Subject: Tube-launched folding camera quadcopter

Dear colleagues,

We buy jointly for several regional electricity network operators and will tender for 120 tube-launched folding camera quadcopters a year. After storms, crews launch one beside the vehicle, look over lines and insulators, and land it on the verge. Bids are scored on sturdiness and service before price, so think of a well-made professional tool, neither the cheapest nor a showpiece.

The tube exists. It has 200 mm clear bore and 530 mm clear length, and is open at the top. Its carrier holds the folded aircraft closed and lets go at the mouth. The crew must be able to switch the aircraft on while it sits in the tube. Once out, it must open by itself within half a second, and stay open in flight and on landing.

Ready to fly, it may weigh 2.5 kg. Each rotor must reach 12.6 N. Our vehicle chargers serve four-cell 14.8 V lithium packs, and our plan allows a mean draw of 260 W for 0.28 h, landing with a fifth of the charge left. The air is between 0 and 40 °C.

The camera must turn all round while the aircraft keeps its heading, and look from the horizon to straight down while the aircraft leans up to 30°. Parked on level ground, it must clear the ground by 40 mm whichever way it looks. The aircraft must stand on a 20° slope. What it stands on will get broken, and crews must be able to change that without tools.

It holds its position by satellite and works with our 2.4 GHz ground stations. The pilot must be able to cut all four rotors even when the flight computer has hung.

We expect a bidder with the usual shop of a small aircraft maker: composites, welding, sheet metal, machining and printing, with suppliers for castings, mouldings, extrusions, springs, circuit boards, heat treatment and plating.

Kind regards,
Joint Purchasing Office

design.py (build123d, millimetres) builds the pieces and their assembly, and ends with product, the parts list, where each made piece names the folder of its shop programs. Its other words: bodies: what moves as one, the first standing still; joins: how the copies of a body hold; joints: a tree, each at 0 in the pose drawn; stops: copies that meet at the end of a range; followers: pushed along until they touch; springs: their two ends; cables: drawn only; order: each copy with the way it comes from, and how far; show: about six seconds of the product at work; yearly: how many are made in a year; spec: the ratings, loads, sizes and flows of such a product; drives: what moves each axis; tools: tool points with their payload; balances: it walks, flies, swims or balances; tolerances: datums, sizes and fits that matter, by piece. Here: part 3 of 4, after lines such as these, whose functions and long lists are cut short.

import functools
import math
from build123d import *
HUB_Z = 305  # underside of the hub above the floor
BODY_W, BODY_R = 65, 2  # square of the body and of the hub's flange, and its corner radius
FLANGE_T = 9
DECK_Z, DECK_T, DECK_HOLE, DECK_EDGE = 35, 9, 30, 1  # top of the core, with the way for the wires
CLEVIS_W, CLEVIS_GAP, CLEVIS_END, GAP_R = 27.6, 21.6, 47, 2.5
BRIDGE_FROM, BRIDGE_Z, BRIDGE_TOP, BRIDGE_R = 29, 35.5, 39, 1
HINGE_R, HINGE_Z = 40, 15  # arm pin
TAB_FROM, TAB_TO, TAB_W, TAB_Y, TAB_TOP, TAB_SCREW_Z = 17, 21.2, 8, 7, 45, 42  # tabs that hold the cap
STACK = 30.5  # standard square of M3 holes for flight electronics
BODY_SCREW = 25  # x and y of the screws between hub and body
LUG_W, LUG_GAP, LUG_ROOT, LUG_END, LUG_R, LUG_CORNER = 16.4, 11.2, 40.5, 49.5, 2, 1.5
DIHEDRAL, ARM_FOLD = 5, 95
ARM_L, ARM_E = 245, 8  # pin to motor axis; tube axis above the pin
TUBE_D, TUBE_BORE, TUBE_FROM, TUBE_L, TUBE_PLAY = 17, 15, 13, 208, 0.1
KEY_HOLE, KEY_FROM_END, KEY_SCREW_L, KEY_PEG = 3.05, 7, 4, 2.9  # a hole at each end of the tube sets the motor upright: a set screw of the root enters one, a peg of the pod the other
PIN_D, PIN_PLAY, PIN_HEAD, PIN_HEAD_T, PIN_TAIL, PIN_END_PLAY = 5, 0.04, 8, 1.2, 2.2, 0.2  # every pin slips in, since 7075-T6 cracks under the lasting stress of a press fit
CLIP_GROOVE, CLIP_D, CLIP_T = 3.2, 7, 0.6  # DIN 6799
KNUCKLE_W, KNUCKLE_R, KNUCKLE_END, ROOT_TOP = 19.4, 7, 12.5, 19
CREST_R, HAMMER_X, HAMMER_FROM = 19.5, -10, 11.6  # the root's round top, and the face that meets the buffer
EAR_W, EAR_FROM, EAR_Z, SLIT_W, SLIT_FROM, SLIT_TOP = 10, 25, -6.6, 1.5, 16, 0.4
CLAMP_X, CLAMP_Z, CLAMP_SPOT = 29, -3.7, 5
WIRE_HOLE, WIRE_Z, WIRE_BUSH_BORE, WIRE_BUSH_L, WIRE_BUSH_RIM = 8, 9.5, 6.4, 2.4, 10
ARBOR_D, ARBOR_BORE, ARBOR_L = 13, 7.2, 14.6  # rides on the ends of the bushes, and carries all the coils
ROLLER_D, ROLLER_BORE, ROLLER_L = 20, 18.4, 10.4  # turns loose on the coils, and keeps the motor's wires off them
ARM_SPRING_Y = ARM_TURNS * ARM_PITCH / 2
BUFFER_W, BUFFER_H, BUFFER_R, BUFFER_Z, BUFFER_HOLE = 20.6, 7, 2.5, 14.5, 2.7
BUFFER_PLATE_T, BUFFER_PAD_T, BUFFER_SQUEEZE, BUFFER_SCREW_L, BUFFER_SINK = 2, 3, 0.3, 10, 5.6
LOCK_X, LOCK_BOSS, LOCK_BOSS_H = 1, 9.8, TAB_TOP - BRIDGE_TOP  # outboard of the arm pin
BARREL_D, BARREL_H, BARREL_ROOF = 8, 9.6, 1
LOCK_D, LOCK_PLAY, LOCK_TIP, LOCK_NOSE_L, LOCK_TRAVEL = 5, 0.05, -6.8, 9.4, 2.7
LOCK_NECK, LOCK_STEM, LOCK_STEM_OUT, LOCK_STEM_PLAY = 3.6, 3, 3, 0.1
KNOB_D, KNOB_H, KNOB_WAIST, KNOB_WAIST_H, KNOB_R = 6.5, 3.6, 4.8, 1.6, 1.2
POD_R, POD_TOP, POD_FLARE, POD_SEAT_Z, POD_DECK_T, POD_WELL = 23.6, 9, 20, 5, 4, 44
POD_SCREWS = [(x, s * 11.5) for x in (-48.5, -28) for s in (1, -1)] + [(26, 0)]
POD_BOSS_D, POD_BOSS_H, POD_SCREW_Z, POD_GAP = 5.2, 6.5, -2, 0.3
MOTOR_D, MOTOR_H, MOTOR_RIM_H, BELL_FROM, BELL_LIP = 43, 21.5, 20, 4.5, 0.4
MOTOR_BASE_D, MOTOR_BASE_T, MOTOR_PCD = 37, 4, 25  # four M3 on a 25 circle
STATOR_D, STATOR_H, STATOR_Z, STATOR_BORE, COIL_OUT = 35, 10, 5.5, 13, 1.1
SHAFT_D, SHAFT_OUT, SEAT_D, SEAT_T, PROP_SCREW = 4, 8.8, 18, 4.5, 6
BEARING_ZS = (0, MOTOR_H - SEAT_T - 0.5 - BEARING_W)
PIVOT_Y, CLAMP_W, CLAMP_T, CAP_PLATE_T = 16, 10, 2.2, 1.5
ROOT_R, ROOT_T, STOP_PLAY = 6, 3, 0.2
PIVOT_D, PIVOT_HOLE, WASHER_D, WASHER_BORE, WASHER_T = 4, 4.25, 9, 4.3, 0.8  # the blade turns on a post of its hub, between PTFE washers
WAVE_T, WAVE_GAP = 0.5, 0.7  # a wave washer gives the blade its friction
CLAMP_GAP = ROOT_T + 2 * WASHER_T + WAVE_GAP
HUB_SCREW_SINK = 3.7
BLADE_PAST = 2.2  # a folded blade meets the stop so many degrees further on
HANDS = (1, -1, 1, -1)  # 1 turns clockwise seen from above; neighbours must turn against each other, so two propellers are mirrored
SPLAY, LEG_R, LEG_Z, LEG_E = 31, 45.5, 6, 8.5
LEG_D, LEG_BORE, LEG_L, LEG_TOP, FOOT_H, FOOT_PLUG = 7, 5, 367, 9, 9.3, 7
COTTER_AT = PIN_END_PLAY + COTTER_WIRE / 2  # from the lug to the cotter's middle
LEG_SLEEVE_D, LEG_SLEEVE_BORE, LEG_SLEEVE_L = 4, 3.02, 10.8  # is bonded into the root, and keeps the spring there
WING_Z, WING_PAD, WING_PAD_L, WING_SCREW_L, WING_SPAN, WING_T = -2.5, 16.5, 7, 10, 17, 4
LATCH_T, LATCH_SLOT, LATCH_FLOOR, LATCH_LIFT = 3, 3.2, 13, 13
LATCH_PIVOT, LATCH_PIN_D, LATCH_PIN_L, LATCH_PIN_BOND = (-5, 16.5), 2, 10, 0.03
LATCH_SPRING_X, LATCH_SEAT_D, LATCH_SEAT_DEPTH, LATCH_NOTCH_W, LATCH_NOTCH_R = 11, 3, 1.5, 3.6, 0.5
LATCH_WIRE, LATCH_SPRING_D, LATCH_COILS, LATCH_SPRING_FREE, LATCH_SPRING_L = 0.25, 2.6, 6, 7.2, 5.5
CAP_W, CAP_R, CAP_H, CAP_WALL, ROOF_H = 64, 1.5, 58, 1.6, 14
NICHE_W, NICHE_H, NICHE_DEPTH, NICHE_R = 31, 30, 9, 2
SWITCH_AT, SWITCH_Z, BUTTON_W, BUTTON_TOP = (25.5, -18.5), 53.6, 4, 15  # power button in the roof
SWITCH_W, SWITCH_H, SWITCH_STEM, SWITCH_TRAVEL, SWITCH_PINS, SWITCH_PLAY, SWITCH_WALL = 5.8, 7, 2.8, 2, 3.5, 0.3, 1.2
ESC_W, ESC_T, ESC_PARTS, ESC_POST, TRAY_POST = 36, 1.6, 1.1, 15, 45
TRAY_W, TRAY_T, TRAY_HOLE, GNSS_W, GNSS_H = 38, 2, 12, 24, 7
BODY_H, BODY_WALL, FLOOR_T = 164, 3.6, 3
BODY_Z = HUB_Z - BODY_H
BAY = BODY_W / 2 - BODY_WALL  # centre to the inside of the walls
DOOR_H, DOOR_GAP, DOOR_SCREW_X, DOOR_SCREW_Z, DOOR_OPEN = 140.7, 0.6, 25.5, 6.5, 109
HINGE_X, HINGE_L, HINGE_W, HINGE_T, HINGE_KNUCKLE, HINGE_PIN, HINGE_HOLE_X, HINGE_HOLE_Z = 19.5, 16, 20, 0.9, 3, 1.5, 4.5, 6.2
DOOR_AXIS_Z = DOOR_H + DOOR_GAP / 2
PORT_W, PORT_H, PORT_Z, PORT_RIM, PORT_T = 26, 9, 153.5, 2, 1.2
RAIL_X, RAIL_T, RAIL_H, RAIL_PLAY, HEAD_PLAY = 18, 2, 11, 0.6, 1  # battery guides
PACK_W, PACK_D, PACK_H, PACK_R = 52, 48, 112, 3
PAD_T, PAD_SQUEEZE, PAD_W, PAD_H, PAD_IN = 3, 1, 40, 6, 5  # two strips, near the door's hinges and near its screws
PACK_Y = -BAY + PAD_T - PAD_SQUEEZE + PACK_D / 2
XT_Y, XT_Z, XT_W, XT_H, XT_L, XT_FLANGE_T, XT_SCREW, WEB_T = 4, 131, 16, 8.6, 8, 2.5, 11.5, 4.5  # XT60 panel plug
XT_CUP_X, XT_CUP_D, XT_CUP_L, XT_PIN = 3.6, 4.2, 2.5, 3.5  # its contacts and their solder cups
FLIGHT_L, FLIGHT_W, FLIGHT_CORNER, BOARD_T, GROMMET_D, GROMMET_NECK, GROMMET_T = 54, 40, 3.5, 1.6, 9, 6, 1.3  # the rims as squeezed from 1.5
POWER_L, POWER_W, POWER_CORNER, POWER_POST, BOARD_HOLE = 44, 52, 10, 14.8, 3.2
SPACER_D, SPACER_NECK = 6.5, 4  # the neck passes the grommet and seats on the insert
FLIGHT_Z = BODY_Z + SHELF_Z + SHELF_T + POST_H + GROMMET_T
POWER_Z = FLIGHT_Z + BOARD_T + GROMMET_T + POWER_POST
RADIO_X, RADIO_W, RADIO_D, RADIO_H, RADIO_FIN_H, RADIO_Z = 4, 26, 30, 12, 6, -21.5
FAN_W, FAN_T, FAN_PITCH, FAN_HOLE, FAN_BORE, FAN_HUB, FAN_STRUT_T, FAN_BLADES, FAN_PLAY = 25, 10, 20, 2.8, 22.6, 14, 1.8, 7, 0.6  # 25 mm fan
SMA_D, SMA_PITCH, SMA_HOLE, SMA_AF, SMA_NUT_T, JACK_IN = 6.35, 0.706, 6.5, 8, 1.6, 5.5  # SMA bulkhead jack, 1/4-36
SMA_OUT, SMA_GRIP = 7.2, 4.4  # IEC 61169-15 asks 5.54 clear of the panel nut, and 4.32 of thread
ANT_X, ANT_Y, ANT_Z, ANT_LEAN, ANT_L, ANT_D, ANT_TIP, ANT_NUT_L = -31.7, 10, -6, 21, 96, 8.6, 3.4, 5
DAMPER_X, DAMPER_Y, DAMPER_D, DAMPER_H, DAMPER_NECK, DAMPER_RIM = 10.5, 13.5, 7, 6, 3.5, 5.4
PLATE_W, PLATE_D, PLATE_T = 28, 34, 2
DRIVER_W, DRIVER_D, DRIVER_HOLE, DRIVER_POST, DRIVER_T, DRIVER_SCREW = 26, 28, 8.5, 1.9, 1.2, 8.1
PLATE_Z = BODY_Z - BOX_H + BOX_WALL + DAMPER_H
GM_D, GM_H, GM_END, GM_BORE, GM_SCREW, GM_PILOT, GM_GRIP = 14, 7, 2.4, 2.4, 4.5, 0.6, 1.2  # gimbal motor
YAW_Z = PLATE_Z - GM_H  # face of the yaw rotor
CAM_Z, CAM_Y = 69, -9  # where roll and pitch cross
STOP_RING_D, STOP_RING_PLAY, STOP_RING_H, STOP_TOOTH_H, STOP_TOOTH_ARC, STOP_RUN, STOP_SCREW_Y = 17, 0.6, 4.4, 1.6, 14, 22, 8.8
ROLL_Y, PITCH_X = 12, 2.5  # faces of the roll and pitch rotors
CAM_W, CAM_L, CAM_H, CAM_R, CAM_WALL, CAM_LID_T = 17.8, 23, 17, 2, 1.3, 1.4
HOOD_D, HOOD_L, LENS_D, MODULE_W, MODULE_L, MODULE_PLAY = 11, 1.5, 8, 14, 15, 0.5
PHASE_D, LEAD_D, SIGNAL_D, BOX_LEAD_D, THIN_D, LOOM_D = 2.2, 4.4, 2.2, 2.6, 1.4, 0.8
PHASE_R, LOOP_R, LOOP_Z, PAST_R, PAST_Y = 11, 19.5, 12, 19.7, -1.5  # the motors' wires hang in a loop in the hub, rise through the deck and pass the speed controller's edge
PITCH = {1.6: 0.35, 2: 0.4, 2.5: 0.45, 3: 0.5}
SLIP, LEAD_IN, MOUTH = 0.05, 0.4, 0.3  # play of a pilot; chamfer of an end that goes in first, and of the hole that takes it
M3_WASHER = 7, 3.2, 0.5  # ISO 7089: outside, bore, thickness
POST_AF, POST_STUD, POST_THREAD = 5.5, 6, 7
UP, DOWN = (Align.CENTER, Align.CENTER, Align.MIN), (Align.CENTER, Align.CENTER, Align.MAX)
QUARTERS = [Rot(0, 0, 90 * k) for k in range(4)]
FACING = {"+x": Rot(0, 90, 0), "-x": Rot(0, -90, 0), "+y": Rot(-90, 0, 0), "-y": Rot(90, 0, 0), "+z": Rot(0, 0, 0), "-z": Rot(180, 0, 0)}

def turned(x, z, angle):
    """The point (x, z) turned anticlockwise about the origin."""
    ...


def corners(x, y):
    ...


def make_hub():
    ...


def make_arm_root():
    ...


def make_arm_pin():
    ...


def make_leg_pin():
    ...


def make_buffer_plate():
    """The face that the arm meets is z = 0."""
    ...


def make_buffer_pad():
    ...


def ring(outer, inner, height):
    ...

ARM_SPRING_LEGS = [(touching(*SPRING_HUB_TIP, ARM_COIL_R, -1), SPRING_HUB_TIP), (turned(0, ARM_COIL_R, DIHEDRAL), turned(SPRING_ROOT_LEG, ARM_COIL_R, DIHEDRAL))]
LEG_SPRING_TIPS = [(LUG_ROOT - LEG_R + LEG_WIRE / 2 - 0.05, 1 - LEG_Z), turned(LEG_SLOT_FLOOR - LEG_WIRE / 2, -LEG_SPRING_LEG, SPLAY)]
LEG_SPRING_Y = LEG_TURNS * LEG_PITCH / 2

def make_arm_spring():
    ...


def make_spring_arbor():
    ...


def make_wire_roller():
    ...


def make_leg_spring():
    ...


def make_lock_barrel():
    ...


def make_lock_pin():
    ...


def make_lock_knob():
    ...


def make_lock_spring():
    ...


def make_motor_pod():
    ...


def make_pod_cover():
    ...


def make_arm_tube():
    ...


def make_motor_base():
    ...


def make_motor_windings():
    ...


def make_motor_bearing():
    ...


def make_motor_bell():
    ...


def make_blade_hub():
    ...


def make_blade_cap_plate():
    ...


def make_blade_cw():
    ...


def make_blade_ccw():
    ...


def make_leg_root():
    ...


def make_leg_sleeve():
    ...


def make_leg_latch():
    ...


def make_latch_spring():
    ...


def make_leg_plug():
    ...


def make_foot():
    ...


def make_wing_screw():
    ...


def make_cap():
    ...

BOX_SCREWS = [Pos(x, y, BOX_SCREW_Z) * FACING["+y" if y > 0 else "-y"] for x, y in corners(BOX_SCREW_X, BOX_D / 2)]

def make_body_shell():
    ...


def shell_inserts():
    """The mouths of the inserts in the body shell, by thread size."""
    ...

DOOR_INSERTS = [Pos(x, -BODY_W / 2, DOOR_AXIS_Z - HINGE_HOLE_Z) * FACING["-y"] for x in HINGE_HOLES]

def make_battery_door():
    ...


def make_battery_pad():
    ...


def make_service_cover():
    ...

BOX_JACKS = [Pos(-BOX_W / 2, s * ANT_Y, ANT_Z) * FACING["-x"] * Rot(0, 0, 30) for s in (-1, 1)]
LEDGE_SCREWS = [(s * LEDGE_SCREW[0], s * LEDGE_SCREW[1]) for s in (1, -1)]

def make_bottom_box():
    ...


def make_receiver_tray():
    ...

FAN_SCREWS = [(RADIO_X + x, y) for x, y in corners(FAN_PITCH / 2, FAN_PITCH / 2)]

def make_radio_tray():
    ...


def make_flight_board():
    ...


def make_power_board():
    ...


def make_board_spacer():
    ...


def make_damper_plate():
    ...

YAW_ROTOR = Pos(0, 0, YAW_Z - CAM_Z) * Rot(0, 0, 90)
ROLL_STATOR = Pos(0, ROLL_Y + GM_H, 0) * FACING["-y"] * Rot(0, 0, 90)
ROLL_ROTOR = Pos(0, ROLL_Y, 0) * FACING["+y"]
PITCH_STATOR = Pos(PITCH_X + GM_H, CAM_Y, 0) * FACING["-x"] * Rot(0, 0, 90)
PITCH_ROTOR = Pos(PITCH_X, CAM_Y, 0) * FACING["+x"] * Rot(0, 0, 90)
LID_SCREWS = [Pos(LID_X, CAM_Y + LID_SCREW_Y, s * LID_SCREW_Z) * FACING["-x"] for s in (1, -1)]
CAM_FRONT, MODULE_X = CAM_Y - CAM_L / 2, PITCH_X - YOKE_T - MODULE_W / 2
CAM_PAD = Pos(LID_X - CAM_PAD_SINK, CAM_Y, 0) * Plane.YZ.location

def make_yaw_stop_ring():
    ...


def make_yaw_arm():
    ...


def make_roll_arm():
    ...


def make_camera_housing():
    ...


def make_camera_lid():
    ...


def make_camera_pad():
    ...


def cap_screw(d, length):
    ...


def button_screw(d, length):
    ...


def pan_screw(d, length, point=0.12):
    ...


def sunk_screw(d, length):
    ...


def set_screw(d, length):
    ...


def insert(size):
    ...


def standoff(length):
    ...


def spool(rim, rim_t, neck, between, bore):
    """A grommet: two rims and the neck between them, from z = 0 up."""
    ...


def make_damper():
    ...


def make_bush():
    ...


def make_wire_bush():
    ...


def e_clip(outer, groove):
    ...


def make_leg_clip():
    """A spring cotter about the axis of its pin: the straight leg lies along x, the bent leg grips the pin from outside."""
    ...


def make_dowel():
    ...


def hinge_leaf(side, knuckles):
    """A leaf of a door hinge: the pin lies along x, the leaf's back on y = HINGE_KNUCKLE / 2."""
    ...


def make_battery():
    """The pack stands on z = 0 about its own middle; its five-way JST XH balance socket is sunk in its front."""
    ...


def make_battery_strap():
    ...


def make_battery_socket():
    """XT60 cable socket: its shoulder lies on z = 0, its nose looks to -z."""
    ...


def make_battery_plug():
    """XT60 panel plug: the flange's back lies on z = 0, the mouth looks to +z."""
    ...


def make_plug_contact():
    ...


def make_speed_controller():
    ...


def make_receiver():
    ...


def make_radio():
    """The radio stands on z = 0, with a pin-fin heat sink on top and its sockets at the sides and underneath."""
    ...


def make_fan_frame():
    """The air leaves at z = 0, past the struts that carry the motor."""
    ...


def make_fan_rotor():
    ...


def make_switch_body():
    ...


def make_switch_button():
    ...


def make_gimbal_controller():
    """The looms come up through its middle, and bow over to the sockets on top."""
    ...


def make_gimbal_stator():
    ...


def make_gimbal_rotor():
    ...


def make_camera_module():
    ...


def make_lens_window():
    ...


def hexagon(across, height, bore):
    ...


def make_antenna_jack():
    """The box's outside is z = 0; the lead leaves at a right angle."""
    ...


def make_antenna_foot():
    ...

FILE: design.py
def make_antenna_rod():
    """The rod hangs down z from its swivel, which lies along x."""
    with BuildPart() as rod:
        with BuildSketch(Plane.XZ):
            Polygon((0, ANT_D / 2), (0, -ANT_L), (ANT_TIP / 2, -ANT_L), (ANT_D / 2 - 0.4, -0.4 * ANT_L), (ANT_D / 2, -0.2 * ANT_L), (ANT_D / 2, ANT_D / 2), align=None)
        revolve(axis=Axis.Z)
        fillet(rod.edges().group_by(Axis.Z)[-1], ANT_D / 2 - 1)
        fillet(rod.edges().group_by(Axis.Z)[0], ANT_TIP / 2 - 0.4)
        with Locations(Pos(-2, 0, 0) * FACING["+x"]):
            Cylinder(2, ANT_D, align=UP, mode=Mode.SUBTRACT)
    return rod.part


# ---------------------------------------------------------------- where things stand

HUB, BODY, GIMBAL = Pos(0, 0, HUB_Z), Pos(0, 0, BODY_Z), Pos(0, 0, CAM_Z)
HINGES = [q * Pos(HINGE_R, 0, HUB_Z + HINGE_Z) for q in QUARTERS]
ARMS = [hinge * Rot(0, -DIHEDRAL, 0) for hinge in HINGES]
LOCKS = [q * Pos(HINGE_R + LOCK_X, 0, HUB_Z + BRIDGE_TOP) for q in QUARTERS]
BUFFERS = [hinge * Pos(HAMMER_X, 0, BUFFER_Z) * Plane.YZ.location for hinge in HINGES]
PODS = [arm * Pos(ARM_L, 0, ARM_E) for arm in ARMS]
MOTORS = [pod * Pos(0, 0, POD_SEAT_Z) for pod in PODS]
MOTOR_SCREWS = [motor * Rot(0, 0, 45) * q * Pos(MOTOR_PCD / 2, 0, -POD_DECK_T) * FACING["-z"] for motor in MOTORS for q in QUARTERS]
PROPS = [motor * Pos(0, 0, MOTOR_H) for motor in MOTORS]
PIVOTS = [prop * Pos(0, s * PIVOT_Y, CLAMP_T) for prop in PROPS for s in (1, -1)]
LEG_HINGES = [q * Rot(0, 0, 45) * Pos(LEG_R, 0, HUB_Z + LEG_Z) for q in QUARTERS]
LEGS = [hinge * Rot(0, -SPLAY, 0) for hinge in LEG_HINGES]
LATCHES = [hinge * Pos(LATCH_PIVOT[0], 0, LATCH_PIVOT[1]) for hinge in LEG_HINGES]
LATCH_SEATS = [leg * Pos(LATCH_SPRING_X, 0, LATCH_FLOOR - LATCH_SEAT_DEPTH) for leg in LEGS]
POSTS = [Pos(x, y, 0) for x, y in corners(STACK / 2, STACK / 2)]
ESC_Z = HUB_Z + DECK_Z + ESC_POST
TRAY_Z = ESC_Z + ESC_T + TRAY_POST
DOOR_HINGES = [BODY * Pos(s * HINGE_X, -(BODY_W + HINGE_KNUCKLE) / 2, DOOR_AXIS_Z) for s in (-1, 1)]
SWITCH = HUB * Pos(*SWITCH_AT, DECK_Z + SWITCH_Z)
PACK, SOCKET = BODY * Pos(0, PACK_Y, RAIL_H), BODY * Pos(0, XT_Y - XT_FLANGE_T - XT_L, XT_Z) * FACING["-y"]
RADIO = BODY * Pos(0, 0, RADIO_Z)
FAN = RADIO * Pos(RADIO_X, 0, RADIO_H)
JACKS = [BODY * place for place in BOX_JACKS]
ANTENNAS = [BODY * Pos(ANT_X, s * ANT_Y, ANT_Z) * Rot(s * ANT_LEAN, 0, 0) for s in (-1, 1)]
STATORS = [Pos(0, 0, PLATE_Z) * FACING["-z"], GIMBAL * ROLL_STATOR, GIMBAL * PITCH_STATOR]
ROTORS = [GIMBAL * YAW_ROTOR, GIMBAL * ROLL_ROTOR, GIMBAL * PITCH_ROTOR]
GIMBAL_SCREWS = [face * Pos(0, s * GM_SCREW, -(PLATE_T if face is STATORS[0] else GM_GRIP)) * FACING["-z"] for pair in zip(STATORS, ROTORS) for face in pair for s in (1, -1)]
INSERTS = {size: [BODY * place for place in places] for size, places in shell_inserts().items()}
INSERTS[2] += [BODY * place for place in DOOR_INSERTS]

if __name__ == "__main__":
    root, bush, arm_pin, clip, arm_spring = make_arm_root(), make_bush(), make_arm_pin(), e_clip(CLIP_D, CLIP_GROOVE), make_arm_spring()
    wire_bush, contact, arbor, leg_plug, spacer = make_wire_bush(), make_plug_contact(), make_spring_arbor(), make_leg_plug(), make_board_spacer()
    buffer_plate, buffer_pad, roller, battery_pad = make_buffer_plate(), make_buffer_pad(), make_wire_roller(), make_battery_pad()
    barrel, lock_pin, knob, lock_spring = make_lock_barrel(), make_lock_pin(), make_lock_knob(), make_lock_spring()
    arm_tube, pod, pod_cover = make_arm_tube(), make_motor_pod(), make_pod_cover()
    motor_base, windings, bearing, bell = make_motor_base(), make_motor_windings(), make_motor_bearing(), make_motor_bell()
    blade_hub, cap_plate, washer, wave_washer = make_blade_hub(), make_blade_cap_plate(), ring(WASHER_D, WASHER_BORE, WASHER_T), ring(WASHER_D, WASHER_BORE, WAVE_T)
    blade_cw, blade_ccw = make_blade_cw(), make_blade_ccw()
    leg_root, leg_tube, foot, wing_screw, dowel, leg_spring = make_leg_root(), ring(LEG_D, LEG_BORE, LEG_L), make_foot(), make_wing_screw(), make_dowel(), make_leg_spring()
    leg_pin, leg_clip, leg_sleeve, latch, latch_spring = make_leg_pin(), make_leg_clip(), make_leg_sleeve(), make_leg_latch(), make_latch_spring()
    fixed_leaf, door_leaf, grommet, damper = hinge_leaf(1, (-1, 1)), hinge_leaf(-1, (0,)), spool(GROMMET_D, GROMMET_T, GROMMET_NECK, BOARD_T, SPACER_NECK), make_damper()
    jack, jack_nut, antenna_foot, antenna_rod = make_antenna_jack(), hexagon(SMA_AF, SMA_NUT_T, SMA_D), make_antenna_foot(), make_antenna_rod()
    stator, rotor = make_gimbal_stator(), make_gimbal_rotor()
    m2_insert, m25_insert, m3_insert = insert(2), insert(2.5), insert(3)
    esc_post, tray_post, m3_washer = standoff(ESC_POST), standoff(TRAY_POST), ring(*M3_WASHER)
    m16x3, m16x4, m16x5, m25x8, m25x10, m3x14 = cap_screw(1.6, 3), cap_screw(1.6, 4), cap_screw(1.6, 5), cap_screw(2.5, 8), cap_screw(2.5, 10), cap_screw(3, 14)
    b25x6, b25x8, b25x25, b3x6, b3x8, b3x25 = button_screw(2.5, 6), button_screw(2.5, 8), button_screw(2.5, 25), button_screw(3, 6), button_screw(3, 8), button_screw(3, 25)
    p2x4, t17, t22, buffer_screw, key_screw = pan_screw(2, 4), pan_screw(1.7, 5, 0.8), pan_screw(2.2, 6.5, 0.8), sunk_screw(2.5, BUFFER_SCREW_L), set_screw(3, KEY_SCREW_L)
    assembly = Compound(children=[
        HUB * make_hub(),  # Hub-1
        BODY * make_body_shell(),  # Body shell-1
        HUB * Pos(0, 0, DECK_Z) * make_cap(),  # Cap-1
        SWITCH * make_switch_body(),  # Power switch-1
        SWITCH * make_switch_button(),  # Power button-1
        BODY * make_battery_door(),  # Battery door-1
        BODY * make_bottom_box(),  # Bottom box-1
        BODY * Pos(BODY_W / 2 - PORT_T, 0, PORT_Z) * Plane.YZ.location * make_service_cover(),  # Service cover-1
        *[place * m2_insert for place in INSERTS[2]],  # M2 insert
        *[place * m25_insert for place in INSERTS[2.5]],  # M2.5 insert
        *[place * m3_insert for place in INSERTS[3]],  # M3 insert
        *[HUB * Pos(x, y, FLANGE_T) * m3x14 for x, y in corners(BODY_SCREW, BODY_SCREW)],  # Hub screw
        *[q * HUB * Pos(CAP_W / 2 - NICHE_DEPTH, TAB_Y, TAB_SCREW_Z) * FACING["+x"] * b25x6 for q in QUARTERS],  # Cap screw
        *[BODY * place * b25x6 for place in BOX_SCREWS],  # Box screw
        *[place * fixed_leaf for place in DOOR_HINGES],  # Hinge fixed leaf
        *[place * door_leaf for place in DOOR_HINGES],  # Hinge door leaf
        *[place * Pos(0, 0, HINGE_T) * p2x4 for place in INSERTS[2]],  # Hinge screw
        *[place * Pos(0, 0, BODY_WALL) * b25x8 for place in INSERTS[2.5][:2]],  # Door screw
        *[BODY * Pos(0, -BAY, RAIL_H + z) * FACING["+y"] * battery_pad for z in (PAD_IN, PACK_H - PAD_IN)],  # Battery pad
        PACK * make_battery(),  # Battery-1
        PACK * Pos(0, 0, PACK_H / 2) * make_battery_strap(),  # Battery strap-1
        SOCKET * make_battery_socket(),  # Battery socket-1
        BODY * Pos(0, XT_Y, XT_Z) * FACING["-y"] * make_battery_plug(),  # Battery plug-1

        *[BODY * Pos(s * XT_CUP_X, XT_Y, XT_Z) * FACING["-y"] * contact for s in (1, -1)],  # Plug contact
        *[place * Pos(0, 0, XT_FLANGE_T) * b25x6 for place in INSERTS[2.5][2:4]],  # Plug screw
        Pos(0, 0, FLIGHT_Z) * make_flight_board(),  # Flight board-1
        *[post * Pos(0, 0, FLIGHT_Z) * grommet for post in POSTS],  # Grommet
        *[post * Pos(0, 0, POWER_Z - POWER_POST) * spacer for post in POSTS],  # Board spacer
        Pos(0, 0, POWER_Z) * make_power_board(),  # Power board-1
        *[post * Pos(0, 0, POWER_Z + BOARD_T) * b3x25 for post in POSTS],  # Stack screw
        *[post * Pos(0, 0, ESC_Z - ESC_POST) * esc_post for post in POSTS],  # Controller standoff
        Pos(0, 0, ESC_Z) * make_speed_controller(),  # Speed controller-1
        *[post * Pos(0, 0, TRAY_Z - TRAY_POST) * tray_post for post in POSTS],  # Tray standoff
        Pos(0, 0, TRAY_Z) * make_receiver_tray(),  # Receiver tray-1
        *[post * Pos(0, 0, TRAY_Z + TRAY_T) * b3x6 for post in POSTS],  # Tray screw
        Pos(0, 0, TRAY_Z + TRAY_T) * make_receiver(),  # Satellite receiver-1
        RADIO * Pos(0, 0, -TRAY_T) * make_radio_tray(),  # Radio tray-1
        *[RADIO * Pos(x, y, 0) * t17 for x, y in LEDGE_SCREWS],  # Radio tray screw
        RADIO * make_radio(),  # Radio-1
        FAN * make_fan_frame(),  # Fan frame-1
        FAN * make_fan_rotor(),  # Fan rotor-1
        *[RADIO * Pos(x, y, RADIO_H + FAN_T) * b25x25 for x, y in FAN_SCREWS],  # Fan screw
        *[place * jack for place in JACKS],  # Antenna jack
        *[place * jack_nut for place in JACKS],  # Jack nut
        *[place * antenna_foot for place in JACKS],  # Antenna foot
        *[place * antenna_rod for place in ANTENNAS],  # Antenna rod
        *[arm * root for arm in ARMS],  # Arm root
        *[arm * FACING[way] * Pos(0, 0, KNUCKLE_W / 2) * bush for arm in ARMS for way in ("+y", "-y")],  # Bush
        *[arm * Pos(TUBE_FROM, 0, WIRE_Z) * FACING["+x"] * wire_bush for arm in ARMS],  # Root wire bush
        *[hinge * Pos(0, -CLEVIS_W / 2, 0) * FACING["+y"] * arm_pin for hinge in HINGES],  # Arm pin
        *[hinge * Pos(0, CLEVIS_W / 2 + PIN_END_PLAY + SLIP / 2, 0) * FACING["+y"] * Rot(0, 0, -90) * clip for hinge in HINGES],  # E-clip
        *[hinge * arm_spring for hinge in HINGES],  # Arm spring
        *[hinge * Pos(0, -ARBOR_L / 2, 0) * FACING["+y"] * arbor for hinge in HINGES],  # Spring arbor
        *[hinge * Pos(0, -ROLLER_L / 2, 0) * FACING["+y"] * roller for hinge in HINGES],  # Wire roller
        *[place * Pos(0, 0, BUFFER_SQUEEZE - BUFFER_PLATE_T - BUFFER_PAD_T) * buffer_pad for place in BUFFERS],  # Buffer pad
        *[place * buffer_plate for place in BUFFERS],  # Buffer plate
        *[place * buffer_screw for place in BUFFERS],  # Buffer screw
        *[arm * Pos(TUBE_FROM + KEY_FROM_END, 0, ROOT_TOP) * key_screw for arm in ARMS],  # Key screw
        *[arm * Pos(CLAMP_X, -EAR_W / 2, CLAMP_Z) * FACING["-y"] * m25x10 for arm in ARMS],  # Root screw
        *[lock * barrel for lock in LOCKS],  # Lock barrel
        *[lock * lock_pin for lock in LOCKS],  # Lock pin
        *[lock * Pos(0, 0, BARREL_H) * knob for lock in LOCKS],  # Lock knob
        *[lock * Pos(0, 0, LOCK_TIP + LOCK_NOSE_L) * lock_spring for lock in LOCKS],  # Lock spring
        *[arm * Pos(TUBE_FROM, 0, ARM_E) * FACING["+x"] * arm_tube for arm in ARMS],  # Arm tube
        PODS[0] * pod,  # Marker pod-1
        *[place * pod for place in PODS[1:]],  # Motor pod
        PODS[0] * pod_cover,  # Marker pod cover-1
        *[place * pod_cover for place in PODS[1:]],  # Pod cover
        *[place * Pos(x, y, POD_SCREW_Z) * FACING["-z"] * t22 for place in PODS for x, y in POD_SCREWS],  # Pod screw
        *[place * motor_base for place in MOTORS],  # Motor base
        *[place * windings for place in MOTORS],  # Motor windings
        *[place * Pos(0, 0, z) * bearing for place in MOTORS for z in BEARING_ZS],  # Motor bearing
        MOTORS[0] * bell,  # Marker motor bell-1
        *[place * bell for place in MOTORS[1:]],  # Motor bell
        *[place * m3_washer for place in MOTOR_SCREWS],  # Motor washer
        *[place * Pos(0, 0, M3_WASHER[2]) * b3x8 for place in MOTOR_SCREWS],  # Motor screw
        *[prop * blade_hub for prop in PROPS],  # Blade hub
        *[prop * Pos(0, s * PROP_SCREW, CLAMP_T + CLAMP_GAP - HUB_SCREW_SINK) * m25x8 for prop in PROPS for s in (1, -1)],  # Blade hub screw
        *[pivot * Pos(0, 0, z) * washer for pivot in PIVOTS for z in (0, WASHER_T + ROOT_T)],  # Blade washer
        *[pivot * Pos(0, 0, CLAMP_GAP - WAVE_GAP) * wave_washer for pivot in PIVOTS],  # Blade wave washer
        *[pivot * Pos(0, 0, WASHER_T + ROOT_T / 2) * blade_cw for k, pivot in enumerate(PIVOTS) if HANDS[k // 2] > 0],  # Propeller blade CW
        *[pivot * Pos(0, 0, WASHER_T + ROOT_T / 2) * blade_ccw for k, pivot in enumerate(PIVOTS) if HANDS[k // 2] < 0],  # Propeller blade CCW
        *[prop * Pos(0, 0, CLAMP_T + CLAMP_GAP) * cap_plate for prop in PROPS],  # Blade cap plate
        *[pivot * Pos(0, 0, CLAMP_GAP + CAP_PLATE_T) * b25x6 for pivot in PIVOTS],  # Blade screw
        *[leg * leg_root for leg in LEGS],  # Leg root
        *[hinge * Pos(0, -LUG_W / 2, 0) * FACING["+y"] * leg_pin for hinge in LEG_HINGES],  # Leg pin
        *[hinge * Pos(0, LUG_W / 2 + COTTER_AT, 0) * FACING["+y"] * leg_clip for hinge in LEG_HINGES],  # Leg clip
        *[hinge * Pos(0, -LEG_SLEEVE_L / 2, 0) * FACING["+y"] * leg_sleeve for hinge in LEG_HINGES],  # Leg sleeve
        *[place * Plane.XZ.location * latch for place in LATCHES],  # Leg latch
        *[place * Pos(0, -LATCH_PIN_L / 2, 0) * FACING["+y"] * dowel for place in LATCHES],  # Latch pin
        *[place * latch_spring for place in LATCH_SEATS],  # Latch spring
        *[hinge * leg_spring for hinge in LEG_HINGES],  # Leg spring
        *[leg * Pos(LEG_E, 0, LEG_TOP - LEG_L) * leg_tube for leg in LEGS],  # Leg tube
        *[leg * Pos(LEG_E, 0, LEG_TOP) * leg_plug for leg in LEGS],  # Leg plug
        *[leg * Pos(LEG_E, 0, LEG_TOP - LEG_L) * foot for leg in LEGS],  # Foot
        *[leg * Pos(LEG_E + LEG_D / 2 + WING_SCREW_L, 0, WING_Z) * FACING["+x"] * wing_screw for leg in LEGS],  # Wing screw
        *[Pos(x, y, PLATE_Z - DAMPER_H) * damper for x, y in corners(DAMPER_X, DAMPER_Y)],  # Damper
        Pos(0, 0, PLATE_Z) * make_damper_plate(),  # Damper plate-1
        Pos(0, STOP_SCREW_Y, PLATE_Z) * FACING["-z"] * m16x3,  # Yaw stop screw-1
        Pos(0, 0, YAW_Z + GM_PILOT) * make_yaw_stop_ring(),  # Yaw stop ring-1
        Pos(0, 0, PLATE_Z + PLATE_T) * make_gimbal_controller(),  # Gimbal controller-1
        *[Pos(s * DRIVER_SCREW, 0, PLATE_Z + PLATE_T + DRIVER_POST + DRIVER_T) * m16x5 for s in (1, -1)],  # Controller screw
        *[place * stator for place in STATORS],  # Gimbal stator
        *[place * rotor for place in ROTORS],  # Gimbal rotor
        *[place * m16x4 for place in GIMBAL_SCREWS[:2]],  # Yaw motor screw
        *[place * m16x3 for place in GIMBAL_SCREWS[2:]],  # Gimbal screw
        GIMBAL * make_yaw_arm(),  # Yaw arm-1
        GIMBAL * make_roll_arm(),  # Roll arm-1
        GIMBAL * make_camera_housing(),  # Camera housing-1
        GIMBAL * make_camera_lid(),  # Camera lid-1
        GIMBAL * CAM_PAD * make_camera_pad(),  # Camera pad-1
        GIMBAL * Pos(MODULE_X, CAM_FRONT + CAM_WALL + 0.1 + MODULE_L, 0) * FACING["-y"] * make_camera_module(),  # Camera module-1
        GIMBAL * Pos(MODULE_X, CAM_FRONT, 0) * FACING["-y"] * make_lens_window(),  # Lens window-1
        *[GIMBAL * place * Pos(0, 0, CAM_LID_T) * t17 for place in LID_SCREWS],  # Lid screw
    ])


# ---------------------------------------------------------------- the product

def at(place, x=0, y=0, z=0):
    return [round(v, 3) for v in (place * Pos(x, y, z)).position]


def way(place, x=0, y=0, z=0):
    return [round(v, 5) for v in ((place * Pos(x, y, z)).position - place.position).normalized()]


def copies(name, count, k=0):
    """The names of the k-th set of so many copies."""
    return [f"{name}-{k * count + n + 1}" for n in range(count)]


def marked(marker, plain, k):
    """The first arm carries the orange pod that marks the nose."""
    return f"{plain}-{k}" if k else f"{marker}-1"


def thread(d, start, end, male=False, pitch=None):
    return {"male": male, "d": d, "pitch": pitch or PITCH[d], "from": list(start), "to": list(end)}


def put(names, place=Pos(), direction=(0, 0, 1), travel=20, **more):
    return {"put": [names] if isinstance(names, str) else names, "from": way(place, *direction), "travel": travel, **more}


def made(folder, material, finish, **more):
    return {"folder": folder, "material": material, "finish": finish, **more}


def bought(name, material, finish, grams, **more):
    return {"bought": name, "material": material, "finish": finish, "grams": grams, **more}


def screw(name, finish="blackened steel"):
    return {"bought": name, "finish": finish}


X, Y, Z, NX, NY, NZ = (1, 0, 0), (0, 1, 0), (0, 0, 1), (-1, 0, 0), (0, -1, 0), (0, 0, -1)
WORLD = Pos()
PIN_STEEL = "alloy steel 42CrMo4"  # the bar is bought hardened and tempered, 900 MPa at yield
ALLOY, STAINLESS, ACETAL, BLACK, ORANGE = "aluminium 7075-T6", "stainless steel 303", "acetal (POM)", "#141416 plastic", "#c8401c plastic"
WIRE = "spring steel"  # music wire, EN 10270-1 DH
MOTOR = "brushless outrunner motor 3510, 400 KV, 14.8 V, 18 A, shaft 4"
GIMBAL_MOTOR = "brushless gimbal motor 1103 with magnetic encoder, hollow shaft, 12 V 0.3 A"
HINGE = "stainless butt hinge 16 x 20"
XT60 = "XT60 panel plug 60 A"
ANTENNA = "swivel dipole antenna 2.4 GHz with friction hinge, SMA"
BATTERY = "lithium polymer battery pack 4S 14.8 V 6.2 Ah 25C, with protection board, thermistor, balance socket and XT60 lead"
PUSH_SWITCH, COOLING_FAN = "latching push switch 5.8 x 5.8 with square cap, 30 V 0.1 A", "axial fan 25 x 25 x 10, 5 V 0.6 W, 4 m3/h"
BELL_THREADS = [thread(2.5, (0, s * PROP_SCREW, MOTOR_H), (0, s * PROP_SCREW, MOTOR_H - SEAT_T)) for s in (1, -1)]
GM_THREADS = [thread(1.6, (0, s * GM_SCREW, 0), (0, s * GM_SCREW, GM_END)) for s in (1, -1)]


def post(length):
    return bought(f"male-female hexagon standoff M3 x {length} + {POST_STUD}, 5.5 across flats, aluminium", "aluminium", "black anodised", round(0.07 * length, 1),
                  threads=[thread(3, (0, 0, 0), (0, 0, -POST_STUD), True), thread(3, (0, 0, length), (0, 0, length - POST_THREAD))])


def sma(start, end, male=False):
    return [thread(SMA_D, (0, 0, start), (0, 0, end), male, SMA_PITCH)]


pieces = {
    "Hub": made("hub", ALLOY, "#55565a anodised"),
    "Arm root": made("arm_root", ALLOY, "aluminium"),
    "Arm pin": made("arm_pin", PIN_STEEL, "nickel"),
    "Arm spring": made("arm_spring", WIRE, "zinc steel"),
    "Spring arbor": made("spring_arbor", ACETAL, "black plastic"),
    "Wire roller": made("wire_roller", ACETAL, "black plastic"),
    "Buffer plate": made("buffer_plate", ALLOY, "#55565a anodised"),
    "Buffer pad": made("buffer_pad", "rubber NBR", "black rubber"),  # 90 Shore A
    "Lock barrel": made("lock_barrel", "stainless steel 420", "stainless steel"),
    "Lock pin": made("lock_pin", PIN_STEEL, "nickel", threads=[thread(LOCK_STEM, (0, 0, BARREL_H + LOCK_STEM_OUT), (0, 0, BARREL_H), True)]),
    "Lock knob": made("lock_knob", ALLOY, "#3a3a3c anodised", threads=[thread(LOCK_STEM, (0, 0, 0), (0, 0, KNOB_H))]),
    "Lock spring": made("lock_spring", "stainless steel 304", "stainless steel"),
    "Marker pod": made("motor_pod", "PA12", ORANGE),
    "Motor pod": made("motor_pod", "PA12", BLACK),
    "Marker pod cover": made("pod_cover", "PA12", ORANGE),
    "Pod cover": made("pod_cover", "PA12", BLACK),
    "Blade hub": made("blade_hub", ALLOY, "aluminium"),
    "Blade cap plate": made("blade_cap_plate", ALLOY, "#2a2a2c anodised"),
    "Propeller blade CW": made("blade_cw", "PA6-GF30", "#1a1a1a plastic"),
    "Propeller blade CCW": made("blade_ccw", "PA6-GF30", "#1a1a1a plastic"),
    "Leg root": made("leg_root", ALLOY, "#55565a anodised"),
    "Leg pin": made("leg_pin", PIN_STEEL, "nickel"),
    "Leg sleeve": made("leg_sleeve", STAINLESS, "stainless steel"),
    "Leg spring": made("leg_spring", WIRE, "zinc steel"),
    "Leg latch": made("leg_latch", ALLOY, "#55565a anodised"),
    "Latch spring": made("latch_spring", "stainless steel 304", "stainless steel"),
    "Leg plug": made("leg_plug", ALLOY, "aluminium"),
    "Foot": made("foot", "rubber EPDM", "black rubber"),
    "Cap": made("cap", "PA12", "#1c1d20 paint"),
    "Body shell": made("body_shell", "PA12", "#141416 paint"),
    "Battery door": made("battery_door", "PA12", "#141416 paint"),
    "Battery pad": made("battery_pad", "foam", "black foam"),
    "Service cover": made("service_cover", "rubber EPDM", "#606062 rubber"),
    "Bottom box": made("bottom_box", "PA12", "#141416 paint"),
    "Board spacer": made("board_spacer", ALLOY, "aluminium"),
    "Receiver tray": made("receiver_tray", ALLOY, "aluminium"),
    "Radio tray": made("radio_tray", ALLOY, "aluminium"),
    "Damper plate": made("damper_plate", ALLOY, "aluminium"),
    "Yaw stop ring": made("yaw_stop_ring", "PA12", BLACK),
    "Yaw arm": made("yaw_arm", "PA12", BLACK),
    "Roll arm": made("roll_arm", "PA12", "#77797d paint"),
    "Camera housing": made("camera_housing", "PA12", BLACK),
    "Camera lid": made("camera_lid", "PA12", BLACK),
    "Camera pad": made("camera_pad", "foam", "black foam"),
    # Every board, bought ones too, is coated with acrylic lacquer, with its sockets and the barometer masked.
    "Flight board": made("flight_board", "FR4", "green"),
    "Power board": made("power_board", "FR4", "green"),
    "Arm tube": bought(f"carbon fibre tube {TUBE_D} x {TUBE_BORE} x {TUBE_L}, cut and drilled", "carbon fibre", "#101012 paint", 16.4),
    "Leg tube": bought(f"carbon fibre tube {LEG_D} x {LEG_BORE} x {LEG_L}", "carbon fibre", "#101012 paint", 10.8),
    "Motor base": bought(MOTOR, "aluminium 7075", "black anodised", 13, threads=[thread(3, at(Rot(0, 0, 45) * q, MOTOR_PCD / 2), at(Rot(0, 0, 45) * q, MOTOR_PCD / 2, 0, MOTOR_BASE_T)) for q in QUARTERS]),
    "Motor windings": bought(MOTOR, "copper on silicon steel", "copper", 44),
    "Motor bearing": bought(MOTOR, "bearing steel", "steel", 1),
    "Marker motor bell": bought(MOTOR, "aluminium and steel", "#a88f68 anodised", 38, threads=BELL_THREADS),
    "Motor bell": bought(MOTOR, "aluminium and steel", "#4a535c anodised", 38, threads=BELL_THREADS),
    "Bush": bought("flanged composite bush 5 x 7 x 5, flange 10", "steel lined with bronze and PTFE", "steel", 0.9),
    "Root wire bush": bought("push-in nylon cable bushing for an 8 mm hole", "nylon", "black plastic", 0.1),
    "Blade washer": bought("ptfe washer M4, 4.3 x 9 x 0.8", "ptfe", "white plastic", 0.085),
    "Wing screw": bought("T-head wing screw M3 x 10, stainless, nylon patch", "stainless steel", "stainless steel", 2.4, threads=[thread(3, (0, 0, 0), (0, 0, -WING_SCREW_L), True)]),
    "Hinge fixed leaf": bought(HINGE, "stainless steel", "stainless steel", 1.6),
    "Hinge door leaf": bought(HINGE, "stainless steel", "stainless steel", 1.1),
    "Battery": bought(BATTERY, "lithium polymer cells", "#202226 plastic", 575),
    "Battery socket": bought(BATTERY, "nylon and brass", "yellow plastic", 5),
    "Battery strap": bought("hook-and-loop battery strap 20 wide, with pull tab", "nylon webbing", "black fabric", 3, flexible=True),
    "Power switch": bought(PUSH_SWITCH, "nylon and brass", "grey plastic", 0.4),
    "Power button": bought(PUSH_SWITCH, "ABS", "#c8cacd plastic", 0.1),
    "Battery plug": bought(XT60, "nylon", "yellow plastic", 2.4),
    "Plug contact": bought(XT60, "brass", "gold", 1.7),
    "Speed controller": bought("four-channel brushless speed controller 4 x 35 A, 3S to 6S, sensorless, 30.5 mounting, with XT60 and four MR30 plugs", "FR4", "#15202c plastic", 30),
    "Satellite receiver": bought("GNSS receiver with patch antenna and compass, 5 V 0.25 W", "ceramic and FR4", "#c9b89a plastic", 12),
    "Radio": bought("video and control radio module 2.4 GHz with heat sink and 5 V fan outlet, 12 V 3 W", "aluminium and FR4", "aluminium", 18),
    "Fan frame": bought(COOLING_FAN, "PBT and copper", "black plastic", 4.6),
    "Fan rotor": bought(COOLING_FAN, "PBT and ferrite", "black plastic", 3.2),
    "Gimbal controller": bought("three-axis gimbal controller module, outputs 3 x 0.5 A, 12 V 2 W", "FR4", "green plastic", 3),
    "Gimbal stator": bought(GIMBAL_MOTOR, "aluminium and copper", "black anodised", 2.6, threads=GM_THREADS),
    "Gimbal rotor": bought(GIMBAL_MOTOR, "aluminium and steel", "#77797d anodised", 2.2, threads=GM_THREADS),
    "Camera module": bought("camera module 14 x 14 with lens and inertial sensor, 5 V 0.6 W", "plastic and glass", "black plastic", 5),
    "Lens window": bought("coated glass window 9 x 1", "glass", "clear", 0.16),
    "Damper": bought("silicone gimbal damper ball 7 x 6", "silicone", "black rubber", 0.3),
    "Grommet": bought("silicone grommet for a 6 mm hole, 6 x 4, 1.5 mm panel", "silicone", "blue rubber", 0.23),
    "Antenna jack": bought("SMA bulkhead jack 1/4-36 with pigtail", "brass", "gold", 2.5, threads=sma(0, SMA_OUT, True)),
    "Jack nut": bought("SMA panel nut 1/4-36", "brass", "gold", 0.3, threads=sma(0, SMA_NUT_T)),
    "Antenna foot": bought(ANTENNA, "brass", "black", 2, threads=sma(SMA_OUT - SMA_GRIP, SMA_OUT)),
    "Antenna rod": bought(ANTENNA, "TPE over copper", "black plastic", 5),
    "Controller standoff": post(ESC_POST),
    "Tray standoff": post(TRAY_POST),
    "Blade wave washer": screw("DIN137 M4", "stainless steel"),
    "Motor washer": screw("ISO7089 M3", "stainless steel"),
    "E-clip": screw("DIN6799 3.2", "stainless steel"),
    "Leg clip": bought("spring cotter of 1 mm wire for a 3 mm pin", "stainless steel", "stainless steel", 0.2),
    "Latch pin": screw("ISO2338 2x10", "stainless steel"),
    "M2 insert": screw("INSERT M2x3", "brass"),
    "M2.5 insert": screw("INSERT M2.5x4", "brass"),
    "M3 insert": screw("INSERT M3x5", "brass"),
    # The standoffs, the lock knobs and every machine screw but the door's are set with medium thread lock.
    "Hub screw": screw("ISO4762 M3x14"),
    "Cap screw": screw("ISO7380 M2.5x6"),
    "Box screw": screw("ISO7380 M2.5x6", "stainless steel"),
    "Plug screw": screw("ISO7380 M2.5x6"),
    "Door screw": screw("ISO7380 M2.5x8", "stainless steel"),
    "Hinge screw": screw("ISO7045 M2x4"),
    "Stack screw": screw("ISO7380 M3x25"),
    "Tray screw": screw("ISO7380 M3x6"),
    "Motor screw": screw("ISO7380 M3x8"),
    "Fan screw": screw("ISO7380 M2.5x25"),
    "Radio tray screw": screw("TAPPING 1.7x5"),
    "Buffer screw": screw("ISO10642 M2.5x10", "zinc steel"),
    "Key screw": screw("ISO4026 M3x4", "stainless steel"),
    "Root screw": screw("ISO4762 M2.5x10", "zinc steel"),
    "Blade hub screw": screw("ISO4762 M2.5x8"),
    "Blade screw": screw("ISO7380 M2.5x6"),
    "Pod screw": screw("TAPPING 2.2x6.5"),
    "Lid screw": screw("TAPPING 1.7x5"),
    "Yaw motor screw": screw("ISO4762 M1.6x4"),
    "Gimbal screw": screw("ISO4762 M1.6x3"),
    "Yaw stop screw": screw("ISO4762 M1.6x3"),
    "Controller screw": screw("ISO4762 M1.6x5"),
}

BLADES = [f"Propeller blade {'CW' if HANDS[j // 2] > 0 else 'CCW'}-{j // 4 * 2 + j % 2 + 1}" for j in range(8)]
GM_SCREWS = [copies("Yaw motor screw", 2), *[copies("Gimbal screw", 2, k) for k in range(5)]]
bodies = {"frame": ["Hub-1"]}
joins, joints, stops, springs, drives, cables, arm_order, leg_order, blade_order = [], [], [], [], [], [], [], [], []


def joint(name, kind, on, moves, place, axis, **more):
    bodies[name] = moves
    joints.append({"name": name, "type": kind, "on": on, "moves": name, "at": at(place), "axis": way(place, *axis), **more})


def stop(name, value, *between):
    stops.append({"joint": name, "at": value, "between": list(between)})


def group(name, steps, place=WORLD, direction=Z, travel=20, **more):
    """Steps that are done aside, and the step that puts the result in."""
    return [{"group": name, "steps": steps}, put("@" + name, place, direction, travel, **more)]


def led(name, steps, place, *moves):
    """A group that goes in by several straight moves, given from its place outward."""
    return [{"group": name, "steps": steps}, {"put": ["@" + name], "path": [at(Rot(place.orientation), *move) for move in moves]}]


def first(name):
    return {"put": [name]}


for k in range(4):
    n, hinge, arm, pod, prop, lock = k + 1, HINGES[k], ARMS[k], PODS[k], PROPS[k], LOCKS[k]
    root, tube, blade_hub, bushes = f"Arm root-{n}", f"Arm tube-{n}", f"Blade hub-{n}", copies("Bush", 2, k)
    cup, cover, bell = marked("Marker pod", "Motor pod", k), marked("Marker pod cover", "Pod cover", k), marked("Marker motor bell", "Motor bell", k)
    stator = [f"Motor base-{n}", f"Motor windings-{n}", *copies("Motor bearing", 2, k)]
    washers, waves, blades = copies("Blade washer", 4, k), copies("Blade wave washer", 2, k), BLADES[2 * k:2 * k + 2]

    joint(f"lock {n}", "slide", "frame", [f"Lock pin-{n}", f"Lock knob-{n}"], lock, Z, range=[0, LOCK_TRAVEL])
    stop(f"lock {n}", 0, f"Lock knob-{n}", f"Lock barrel-{n}")
    stop(f"lock {n}", LOCK_TRAVEL, f"Lock pin-{n}", f"Lock barrel-{n}")
    springs.append({"copy": f"Lock spring-{n}", "from": ["frame", at(lock, z=BARREL_H - BARREL_ROOF)], "to": [f"lock {n}", at(lock, z=LOCK_TIP + LOCK_NOSE_L)]})

    arm_pieces = [root, *bushes, f"Root wire bush-{n}", f"Root screw-{n}", f"Key screw-{n}", tube, cup, cover, *copies("Pod screw", 5, k), *stator, *copies("Motor washer", 4, k), *copies("Motor screw", 4, k)]
    # The knob is pulled only to fold the arm; as the arm opens, its ramp lifts the lock pin
    joint(f"arm {n}", "hinge", "frame", arm_pieces, hinge, Y, range=[0, ARM_FOLD], after={f"lock {n}": LOCK_TRAVEL})
    stop(f"arm {n}", 0, root, f"Buffer plate-{n}")
    stop(f"arm {n}", ARM_FOLD, root, "Hub-1")
    (_, hub_tip), (_, root_tip) = ARM_SPRING_LEGS
    springs.append({"copy": f"Arm spring-{n}", "from": ["frame", at(hinge, hub_tip[0], -ARM_SPRING_Y, hub_tip[1])], "to": [f"arm {n}", at(hinge, root_tip[0], ARM_SPRING_Y, root_tip[1])]})
    # The bushes are drawn as fitted; the hinge's are sold oversize, and the wires' hold by small ribs
    joins += [[bush, root, "press"] for bush in [*bushes, f"Root wire bush-{n}"]] + [[tube, root, "clamp"], [tube, cup, "glue"], [tube, cover, "clamp"]]

    joint(f"rotor {n}", "hinge", f"arm {n}", [bell, blade_hub, *copies("Blade hub screw", 2, k), *washers, *waves, f"Blade cap plate-{n}", *copies("Blade screw", 2, k)], prop, (0, 0, -HANDS[k]))
    drives.append({"joint": f"rotor {n}", "by": [f"Motor windings-{n}", bell], "rated": 0.2, "peak": 0.38, "speed": 28800})  # the motor's speed; its propeller holds it to 3900 rpm
    for j, side in enumerate((NZ, Z)):
        name = f"blade {n}{'ab'[j]}"
        joint(name, "hinge", f"rotor {n}", [blades[j]], PIVOTS[2 * k + j] * Pos(0, 0, WASHER_T + ROOT_T / 2), side, range=[-BLADE_PAST, 180 + BLADE_PAST], holds_by=[washers[2 * j + 1], blades[j]])
        stop(name, -BLADE_PAST, blades[j], blade_hub)
        stop(name, 180 + BLADE_PAST, blades[j], blade_hub)

    arm_order += [put(f"Buffer pad-{n}", hinge, X, 25), put(f"Buffer plate-{n}", hinge, X, 25), put(f"Buffer screw-{n}", hinge, X, 30)]
    # The arm rises into its clevis from below: the hub's wall winds the spring on the way, and the bushes keep its arbor in line for the pin.
    arm_order += led(f"arm {n}", [
        first(root), *group(f"spring {n}", [first(f"Spring arbor-{n}"), put(f"Arm spring-{n}", arm, Y, 15), put(f"Wire roller-{n}", along=f"Arm spring-{n}")], arm, NX, 25),
        put(bushes[0], arm, Y, 6), put(bushes[1], arm, NY, 6), put(f"Root wire bush-{n}", arm, X, 30), put(tube, arm, X, 30), put(f"Key screw-{n}", arm, Z, 6), put(f"Root screw-{n}", arm, NY, 12),
        put(cup, pod), put([*stator, bell], pod), put(copies("Motor washer", 4, k), pod, NZ, 10), put(copies("Motor screw", 4, k), pod, NZ, 10),
        put(cover, pod, NZ), put(copies("Pod screw", 5, k), pod, NZ)], hinge, (3, 0, 0), (0, 0, -35))
    blade_order += [put(blade_hub, pod, Z, 12), put(copies("Blade hub screw", 2, k), pod, Z, 12), put(washers[::2], pod, Z, 8), put(blades, pod, Z, 8), put(washers[1::2], pod, Z, 8),
                    put(waves, pod, Z, 8), put(f"Blade cap plate-{n}", pod, Z, 8), put(copies("Blade screw", 2, k), pod, Z, 12)]
    arm_order += [put(f"Arm pin-{n}", hinge, NY, 30), put(f"E-clip-{n}", hinge, X, 8)]
    arm_order += group(f"lock {n}", [first(f"Lock pin-{n}"), put(f"Lock spring-{n}"), put(f"Lock barrel-{n}"), put(f"Lock knob-{n}")], travel=15)
    joins += [[f"E-clip-{n}", f"Arm pin-{n}", "snap"], [f"Lock barrel-{n}", "Hub-1", "glue"]]

    hinge, leg, root, tube, latch = LEG_HINGES[k], LEGS[k], f"Leg root-{n}", f"Leg tube-{n}", f"Leg latch-{n}"
    # Only the launch tube, which is no part of the aircraft, keeps arms and legs folded against their springs.
    # The latch is pressed only to fold the leg; as the leg opens, its barb rides over the edge of the hub's hole
    joint(f"leg {n}", "hinge", "frame", [root, tube, f"Leg sleeve-{n}", f"Latch pin-{n}", f"Leg plug-{n}", f"Foot-{n}", f"Wing screw-{n}"], hinge, Y, range=[0, SPLAY], lifted=True,
          after={f"latch {n}": LATCH_LIFT})
    stop(f"leg {n}", 0, root, "Hub-1")
    stop(f"leg {n}", SPLAY, root, "Hub-1")
    joint(f"latch {n}", "hinge", f"leg {n}", [latch], LATCHES[k], Y, range=[0, LATCH_LIFT])
    stop(f"latch {n}", 0, latch, root)
    stop(f"latch {n}", LATCH_LIFT, latch, root)
    hub_tip, root_tip = LEG_SPRING_TIPS
    springs.append({"copy": f"Leg spring-{n}", "from": ["frame", at(hinge, hub_tip[0], -LEG_SPRING_Y, hub_tip[1])], "to": [f"leg {n}", at(hinge, root_tip[0], LEG_SPRING_Y, root_tip[1])]})
    springs.append({"copy": f"Latch spring-{n}", "from": [f"leg {n}", at(LATCH_SEATS[k])], "to": [f"latch {n}", at(LATCH_SEATS[k], z=LATCH_SPRING_L)]})
    joins += [[f"Leg clip-{n}", f"Leg pin-{n}", "snap"], [f"Leg sleeve-{n}", root, "glue"], [f"Latch pin-{n}", root, "glue"], [f"Foot-{n}", tube, "glue"], [f"Leg plug-{n}", tube, "glue"]]
    leg_order += led(f"leg {n}", [first(root), put(f"Leg spring-{n}", leg, NX, 15), put(f"Leg sleeve-{n}", leg, Y, 12), put(f"Latch spring-{n}", leg), put(latch, leg), put(f"Latch pin-{n}", leg, Y, 12),
                                  *group(f"leg tube {n}", [first(tube), put(f"Leg plug-{n}", leg, Z, 30), put(f"Foot-{n}", leg, NZ, 10)], leg, NZ, 30),
                                  put(f"Wing screw-{n}", leg, X, 8)], hinge, (0, 0, 2.2), (25, 0, 0))
    leg_order += [put(f"Leg pin-{n}", hinge, NY, 20), put(f"Leg clip-{n}", hinge, X, 8)]

DOOR_SCREW_TURNS = 12 * 360
for n in (1, 2):
    joint(f"door screw {n}", "screw", "frame", [f"Door screw-{n}"], INSERTS[2.5][n - 1], Z, pitch=PITCH[2.5], range=[0, DOOR_SCREW_TURNS], comes_out=True)
    joint(f"antenna {n}", "hinge", "frame", [f"Antenna rod-{n}"], ANTENNAS[n - 1], (2 * n - 3, 0, 0), range=[-ANT_LEAN, 90 - ANT_LEAN], holds_by=[f"Antenna foot-{n}", f"Antenna rod-{n}"])
UNSCREWED = {f"door screw {n}": DOOR_SCREW_TURNS for n in (1, 2)}
DOOR_BRASS = copies("M2 insert", 4, 1)
joint("door", "hinge", "frame", ["Battery door-1", *copies("Battery pad", 2), *DOOR_BRASS, *copies("Hinge door leaf", 2), *copies("Hinge screw", 4, 1)], DOOR_HINGES[0], NX,
      range=[0, DOOR_OPEN], after=UNSCREWED, holds_by="hand")
stop("door", 0, "Battery door-1", "Body shell-1")
OPENED = {**UNSCREWED, "door": DOOR_OPEN}
joint("battery plug", "slide", "frame", ["Battery socket-1"], SOCKET, Z, range=[0, XT_L + 2], after=OPENED, comes_out=True)
stop("battery plug", 0, "Battery socket-1", "Battery plug-1")
joint("battery", "slide", "frame", ["Battery-1", "Battery strap-1"], PACK * Pos(0, 0, PACK_H / 2), NY, range=[0, PACK_D + 5], after={**OPENED, "battery plug": XT_L + 2}, comes_out=True)
stop("battery", 0, "Battery-1", "Body shell-1")
joint("power button", "slide", "frame", ["Power button-1"], SWITCH, NZ, range=[0, SWITCH_TRAVEL], holds_by=["Power switch-1", "Power button-1"])
joint("fan", "hinge", "frame", ["Fan rotor-1"], FAN, Z)

joint("yaw", "hinge", "frame", ["Gimbal rotor-1", "Yaw arm-1", "Gimbal stator-2", *GM_SCREWS[1], *GM_SCREWS[2]], Pos(0, 0, YAW_Z), Z, range=[-180, 180])
joint("yaw stop", "hinge", "yaw", ["Yaw stop ring-1"], Pos(0, 0, YAW_Z + GM_PILOT), Z, range=[-STOP_RUN, STOP_RUN])
stop("yaw stop", -STOP_RUN, "Yaw stop ring-1", "Yaw arm-1")
stop("yaw stop", STOP_RUN, "Yaw stop ring-1", "Yaw arm-1")
followers = [{"joint": "yaw stop", "between": ["Yaw stop ring-1", "Yaw stop screw-1"], "pushed": True}]

joint("roll", "hinge", "yaw", ["Gimbal rotor-2", "Roll arm-1", "Gimbal stator-3", *GM_SCREWS[3], *GM_SCREWS[4]], GIMBAL * Pos(0, ROLL_Y, 0), Y, range=[-45, 45])
joint("pitch", "hinge", "roll", ["Gimbal rotor-3", "Camera housing-1", "Camera lid-1", "Camera pad-1", "Camera module-1", "Lens window-1", *copies("Lid screw", 2), *GM_SCREWS[5]],
      GIMBAL * Pos(PITCH_X, CAM_Y, 0), X, range=[-45, 135])
drives += [{"joint": name, "by": [f"Gimbal stator-{n}", f"Gimbal rotor-{n}"], "rated": 0.002, "peak": 0.006, "speed": 360} for n, name in enumerate(("yaw", "roll", "pitch"), 1)]

# The inserts are knurled and melted in with a hot tip
joins += [[brass, "Body shell-1", "press"] for brass in copies("M2 insert", 4) + copies("M2.5 insert", 8) + copies("M3 insert", 8)]
joins += [[brass, "Battery door-1", "press"] for brass in DOOR_BRASS]
joins += [["Service cover-1", "Body shell-1", "snap"]]  # a fingernail lifts it off the USB socket
joins += [[grommet, "Flight board-1", "snap"] for grommet in copies("Grommet", 4)]
joins += [[damper, other, "snap"] for damper in copies("Damper", 4) for other in ("Bottom box-1", "Damper plate-1")]
joins += [[pad, "Battery door-1", "glue"] for pad in copies("Battery pad", 2)] + [["Battery strap-1", "Battery-1", "tie"]]
joins += [["Satellite receiver-1", "Receiver tray-1", "glue"], ["Power switch-1", "Cap-1", "glue"], ["Lens window-1", "Camera housing-1", "glue"], ["Camera pad-1", "Camera lid-1", "glue"]]


def cable(d, finish, *points):
    """Each point is a body, a place, where it lies in that place, and its heading there."""
    cables.append({"d": d, "finish": finish, "through": [[body, at(place, *point), way(place, *heading)] for body, place, point, heading in points]})


def fixed(*points):
    return [("frame", WORLD, point, heading) for point, heading in points]


def arch(start, end, level, side=1):
    """Half a circle between two points in plan that rises from a level, or with side -1 hangs from it."""
    (x0, y0), (x1, y1), rise = start, end, side * math.dist(start, end) / 2
    return [((x0, y0, level), (0, 0, side)), (((x0 + x1) / 2, (y0 + y1) / 2, level + rise), (x1 - x0, y1 - y0, 0)), ((x1, y1, level), (0, 0, -side))]


# Supply rails:
#   14.8 V, 18 A in a hover and 55 A for seconds: battery with its protection, its XT60 lead, panel plug, two 3.3 mm2 leads, then shunts and two P-channel transistors on the power board,
#     and two twisted leads with an XT60 to the speed controller. The board loses 1.4 W in flight and stands 27 K over its air; ten seconds of full current add 4 K.
#   12 V, 1.5 A: a 2 A fuse and converter of its own on the power board, two contacts of the link cable, flight board, two cores to the radio, which passes it on to the gimbal controller.
#   5 V, 1 A: a 1 A fuse and converter of its own, link cable; feeds the flight board and the satellite receiver, and stays on if the 12 V fuse blows.
#   3.3 V, 0.3 A: regulator on the flight board; feeds its processor, inertial sensor and barometer.
# Loads:
#   Rotor motors 1 to 4: a 35 A channel of the speed controller each, an MR30 plug, three 0.8 mm2 wires through hinge and tube; sensorless, braked electrically.
#     A hover takes 2500 rpm and 7 A; the controller limits each to 16 A, which gives 3900 rpm and 12.6 N.
#   Speed controller's signals: cable from the flight board. Satellite receiver and compass: cable from the flight board, which corrects the compass by the current that the shunts measure.
#   Gimbal motors and their encoders, 0.3 A: a 0.5 A output of the gimbal controller and a loom each. Camera and its inertial sensor: loom through the three hollow shafts.
#   Video, gimbal commands and 12 V: cable between radio and gimbal controller. Antennas: a coaxial lead each from the radio.
#   Fan, 0.12 A: the radio's 5 V outlet. Its air, at least 2 m3/h, comes in through the body's floor and takes the box's 6 W out at 9 K warmer; the radio stays under 60 C.
#   Power button in the cap's roof, which is reached in the launch tube: it enables both converters, and the 5 V turns the transistors on. Off, the aircraft takes 20 microamps.
#   Stop: the radio's kill channel turns the transistors off by wire, and so cuts all four rotors without the processor; pulling the battery isolates the aircraft.
# The motors' wires are bonded in the root's bush. Folding winds 19 mm of them onto the roller, out of their loop in the hub, and opening only lets go of it, so none is ever pushed.
# Their MR30 plugs are soldered on once they are through the bush; they pass the hub's window and deck, so an arm comes off with its clip and pin.
COILS_Z, BUNDLE, ON_ROLLER = POD_SEAT_Z + STATOR_Z - COIL_OUT, [turned(0, 0.6 * PHASE_D, angle) for angle in (120, 0, 240)], (ROLLER_D + PHASE_D) / 2 + 0.1
FLIGHT_TOP, POWER_TOP, ESC_TOP, DRIVER_TOP = FLIGHT_Z + BOARD_T, POWER_Z + BOARD_T, ESC_Z + ESC_T, PLATE_Z + PLATE_T + DRIVER_POST + DRIVER_T
ROOM_TOP, DECK_TOP, NICHE_TOP, BOW = HUB_Z + DECK_Z - DECK_T, HUB_Z + DECK_Z, HUB_Z + DECK_Z + NICHE_H + CAP_WALL, LOOP_R - PHASE_R
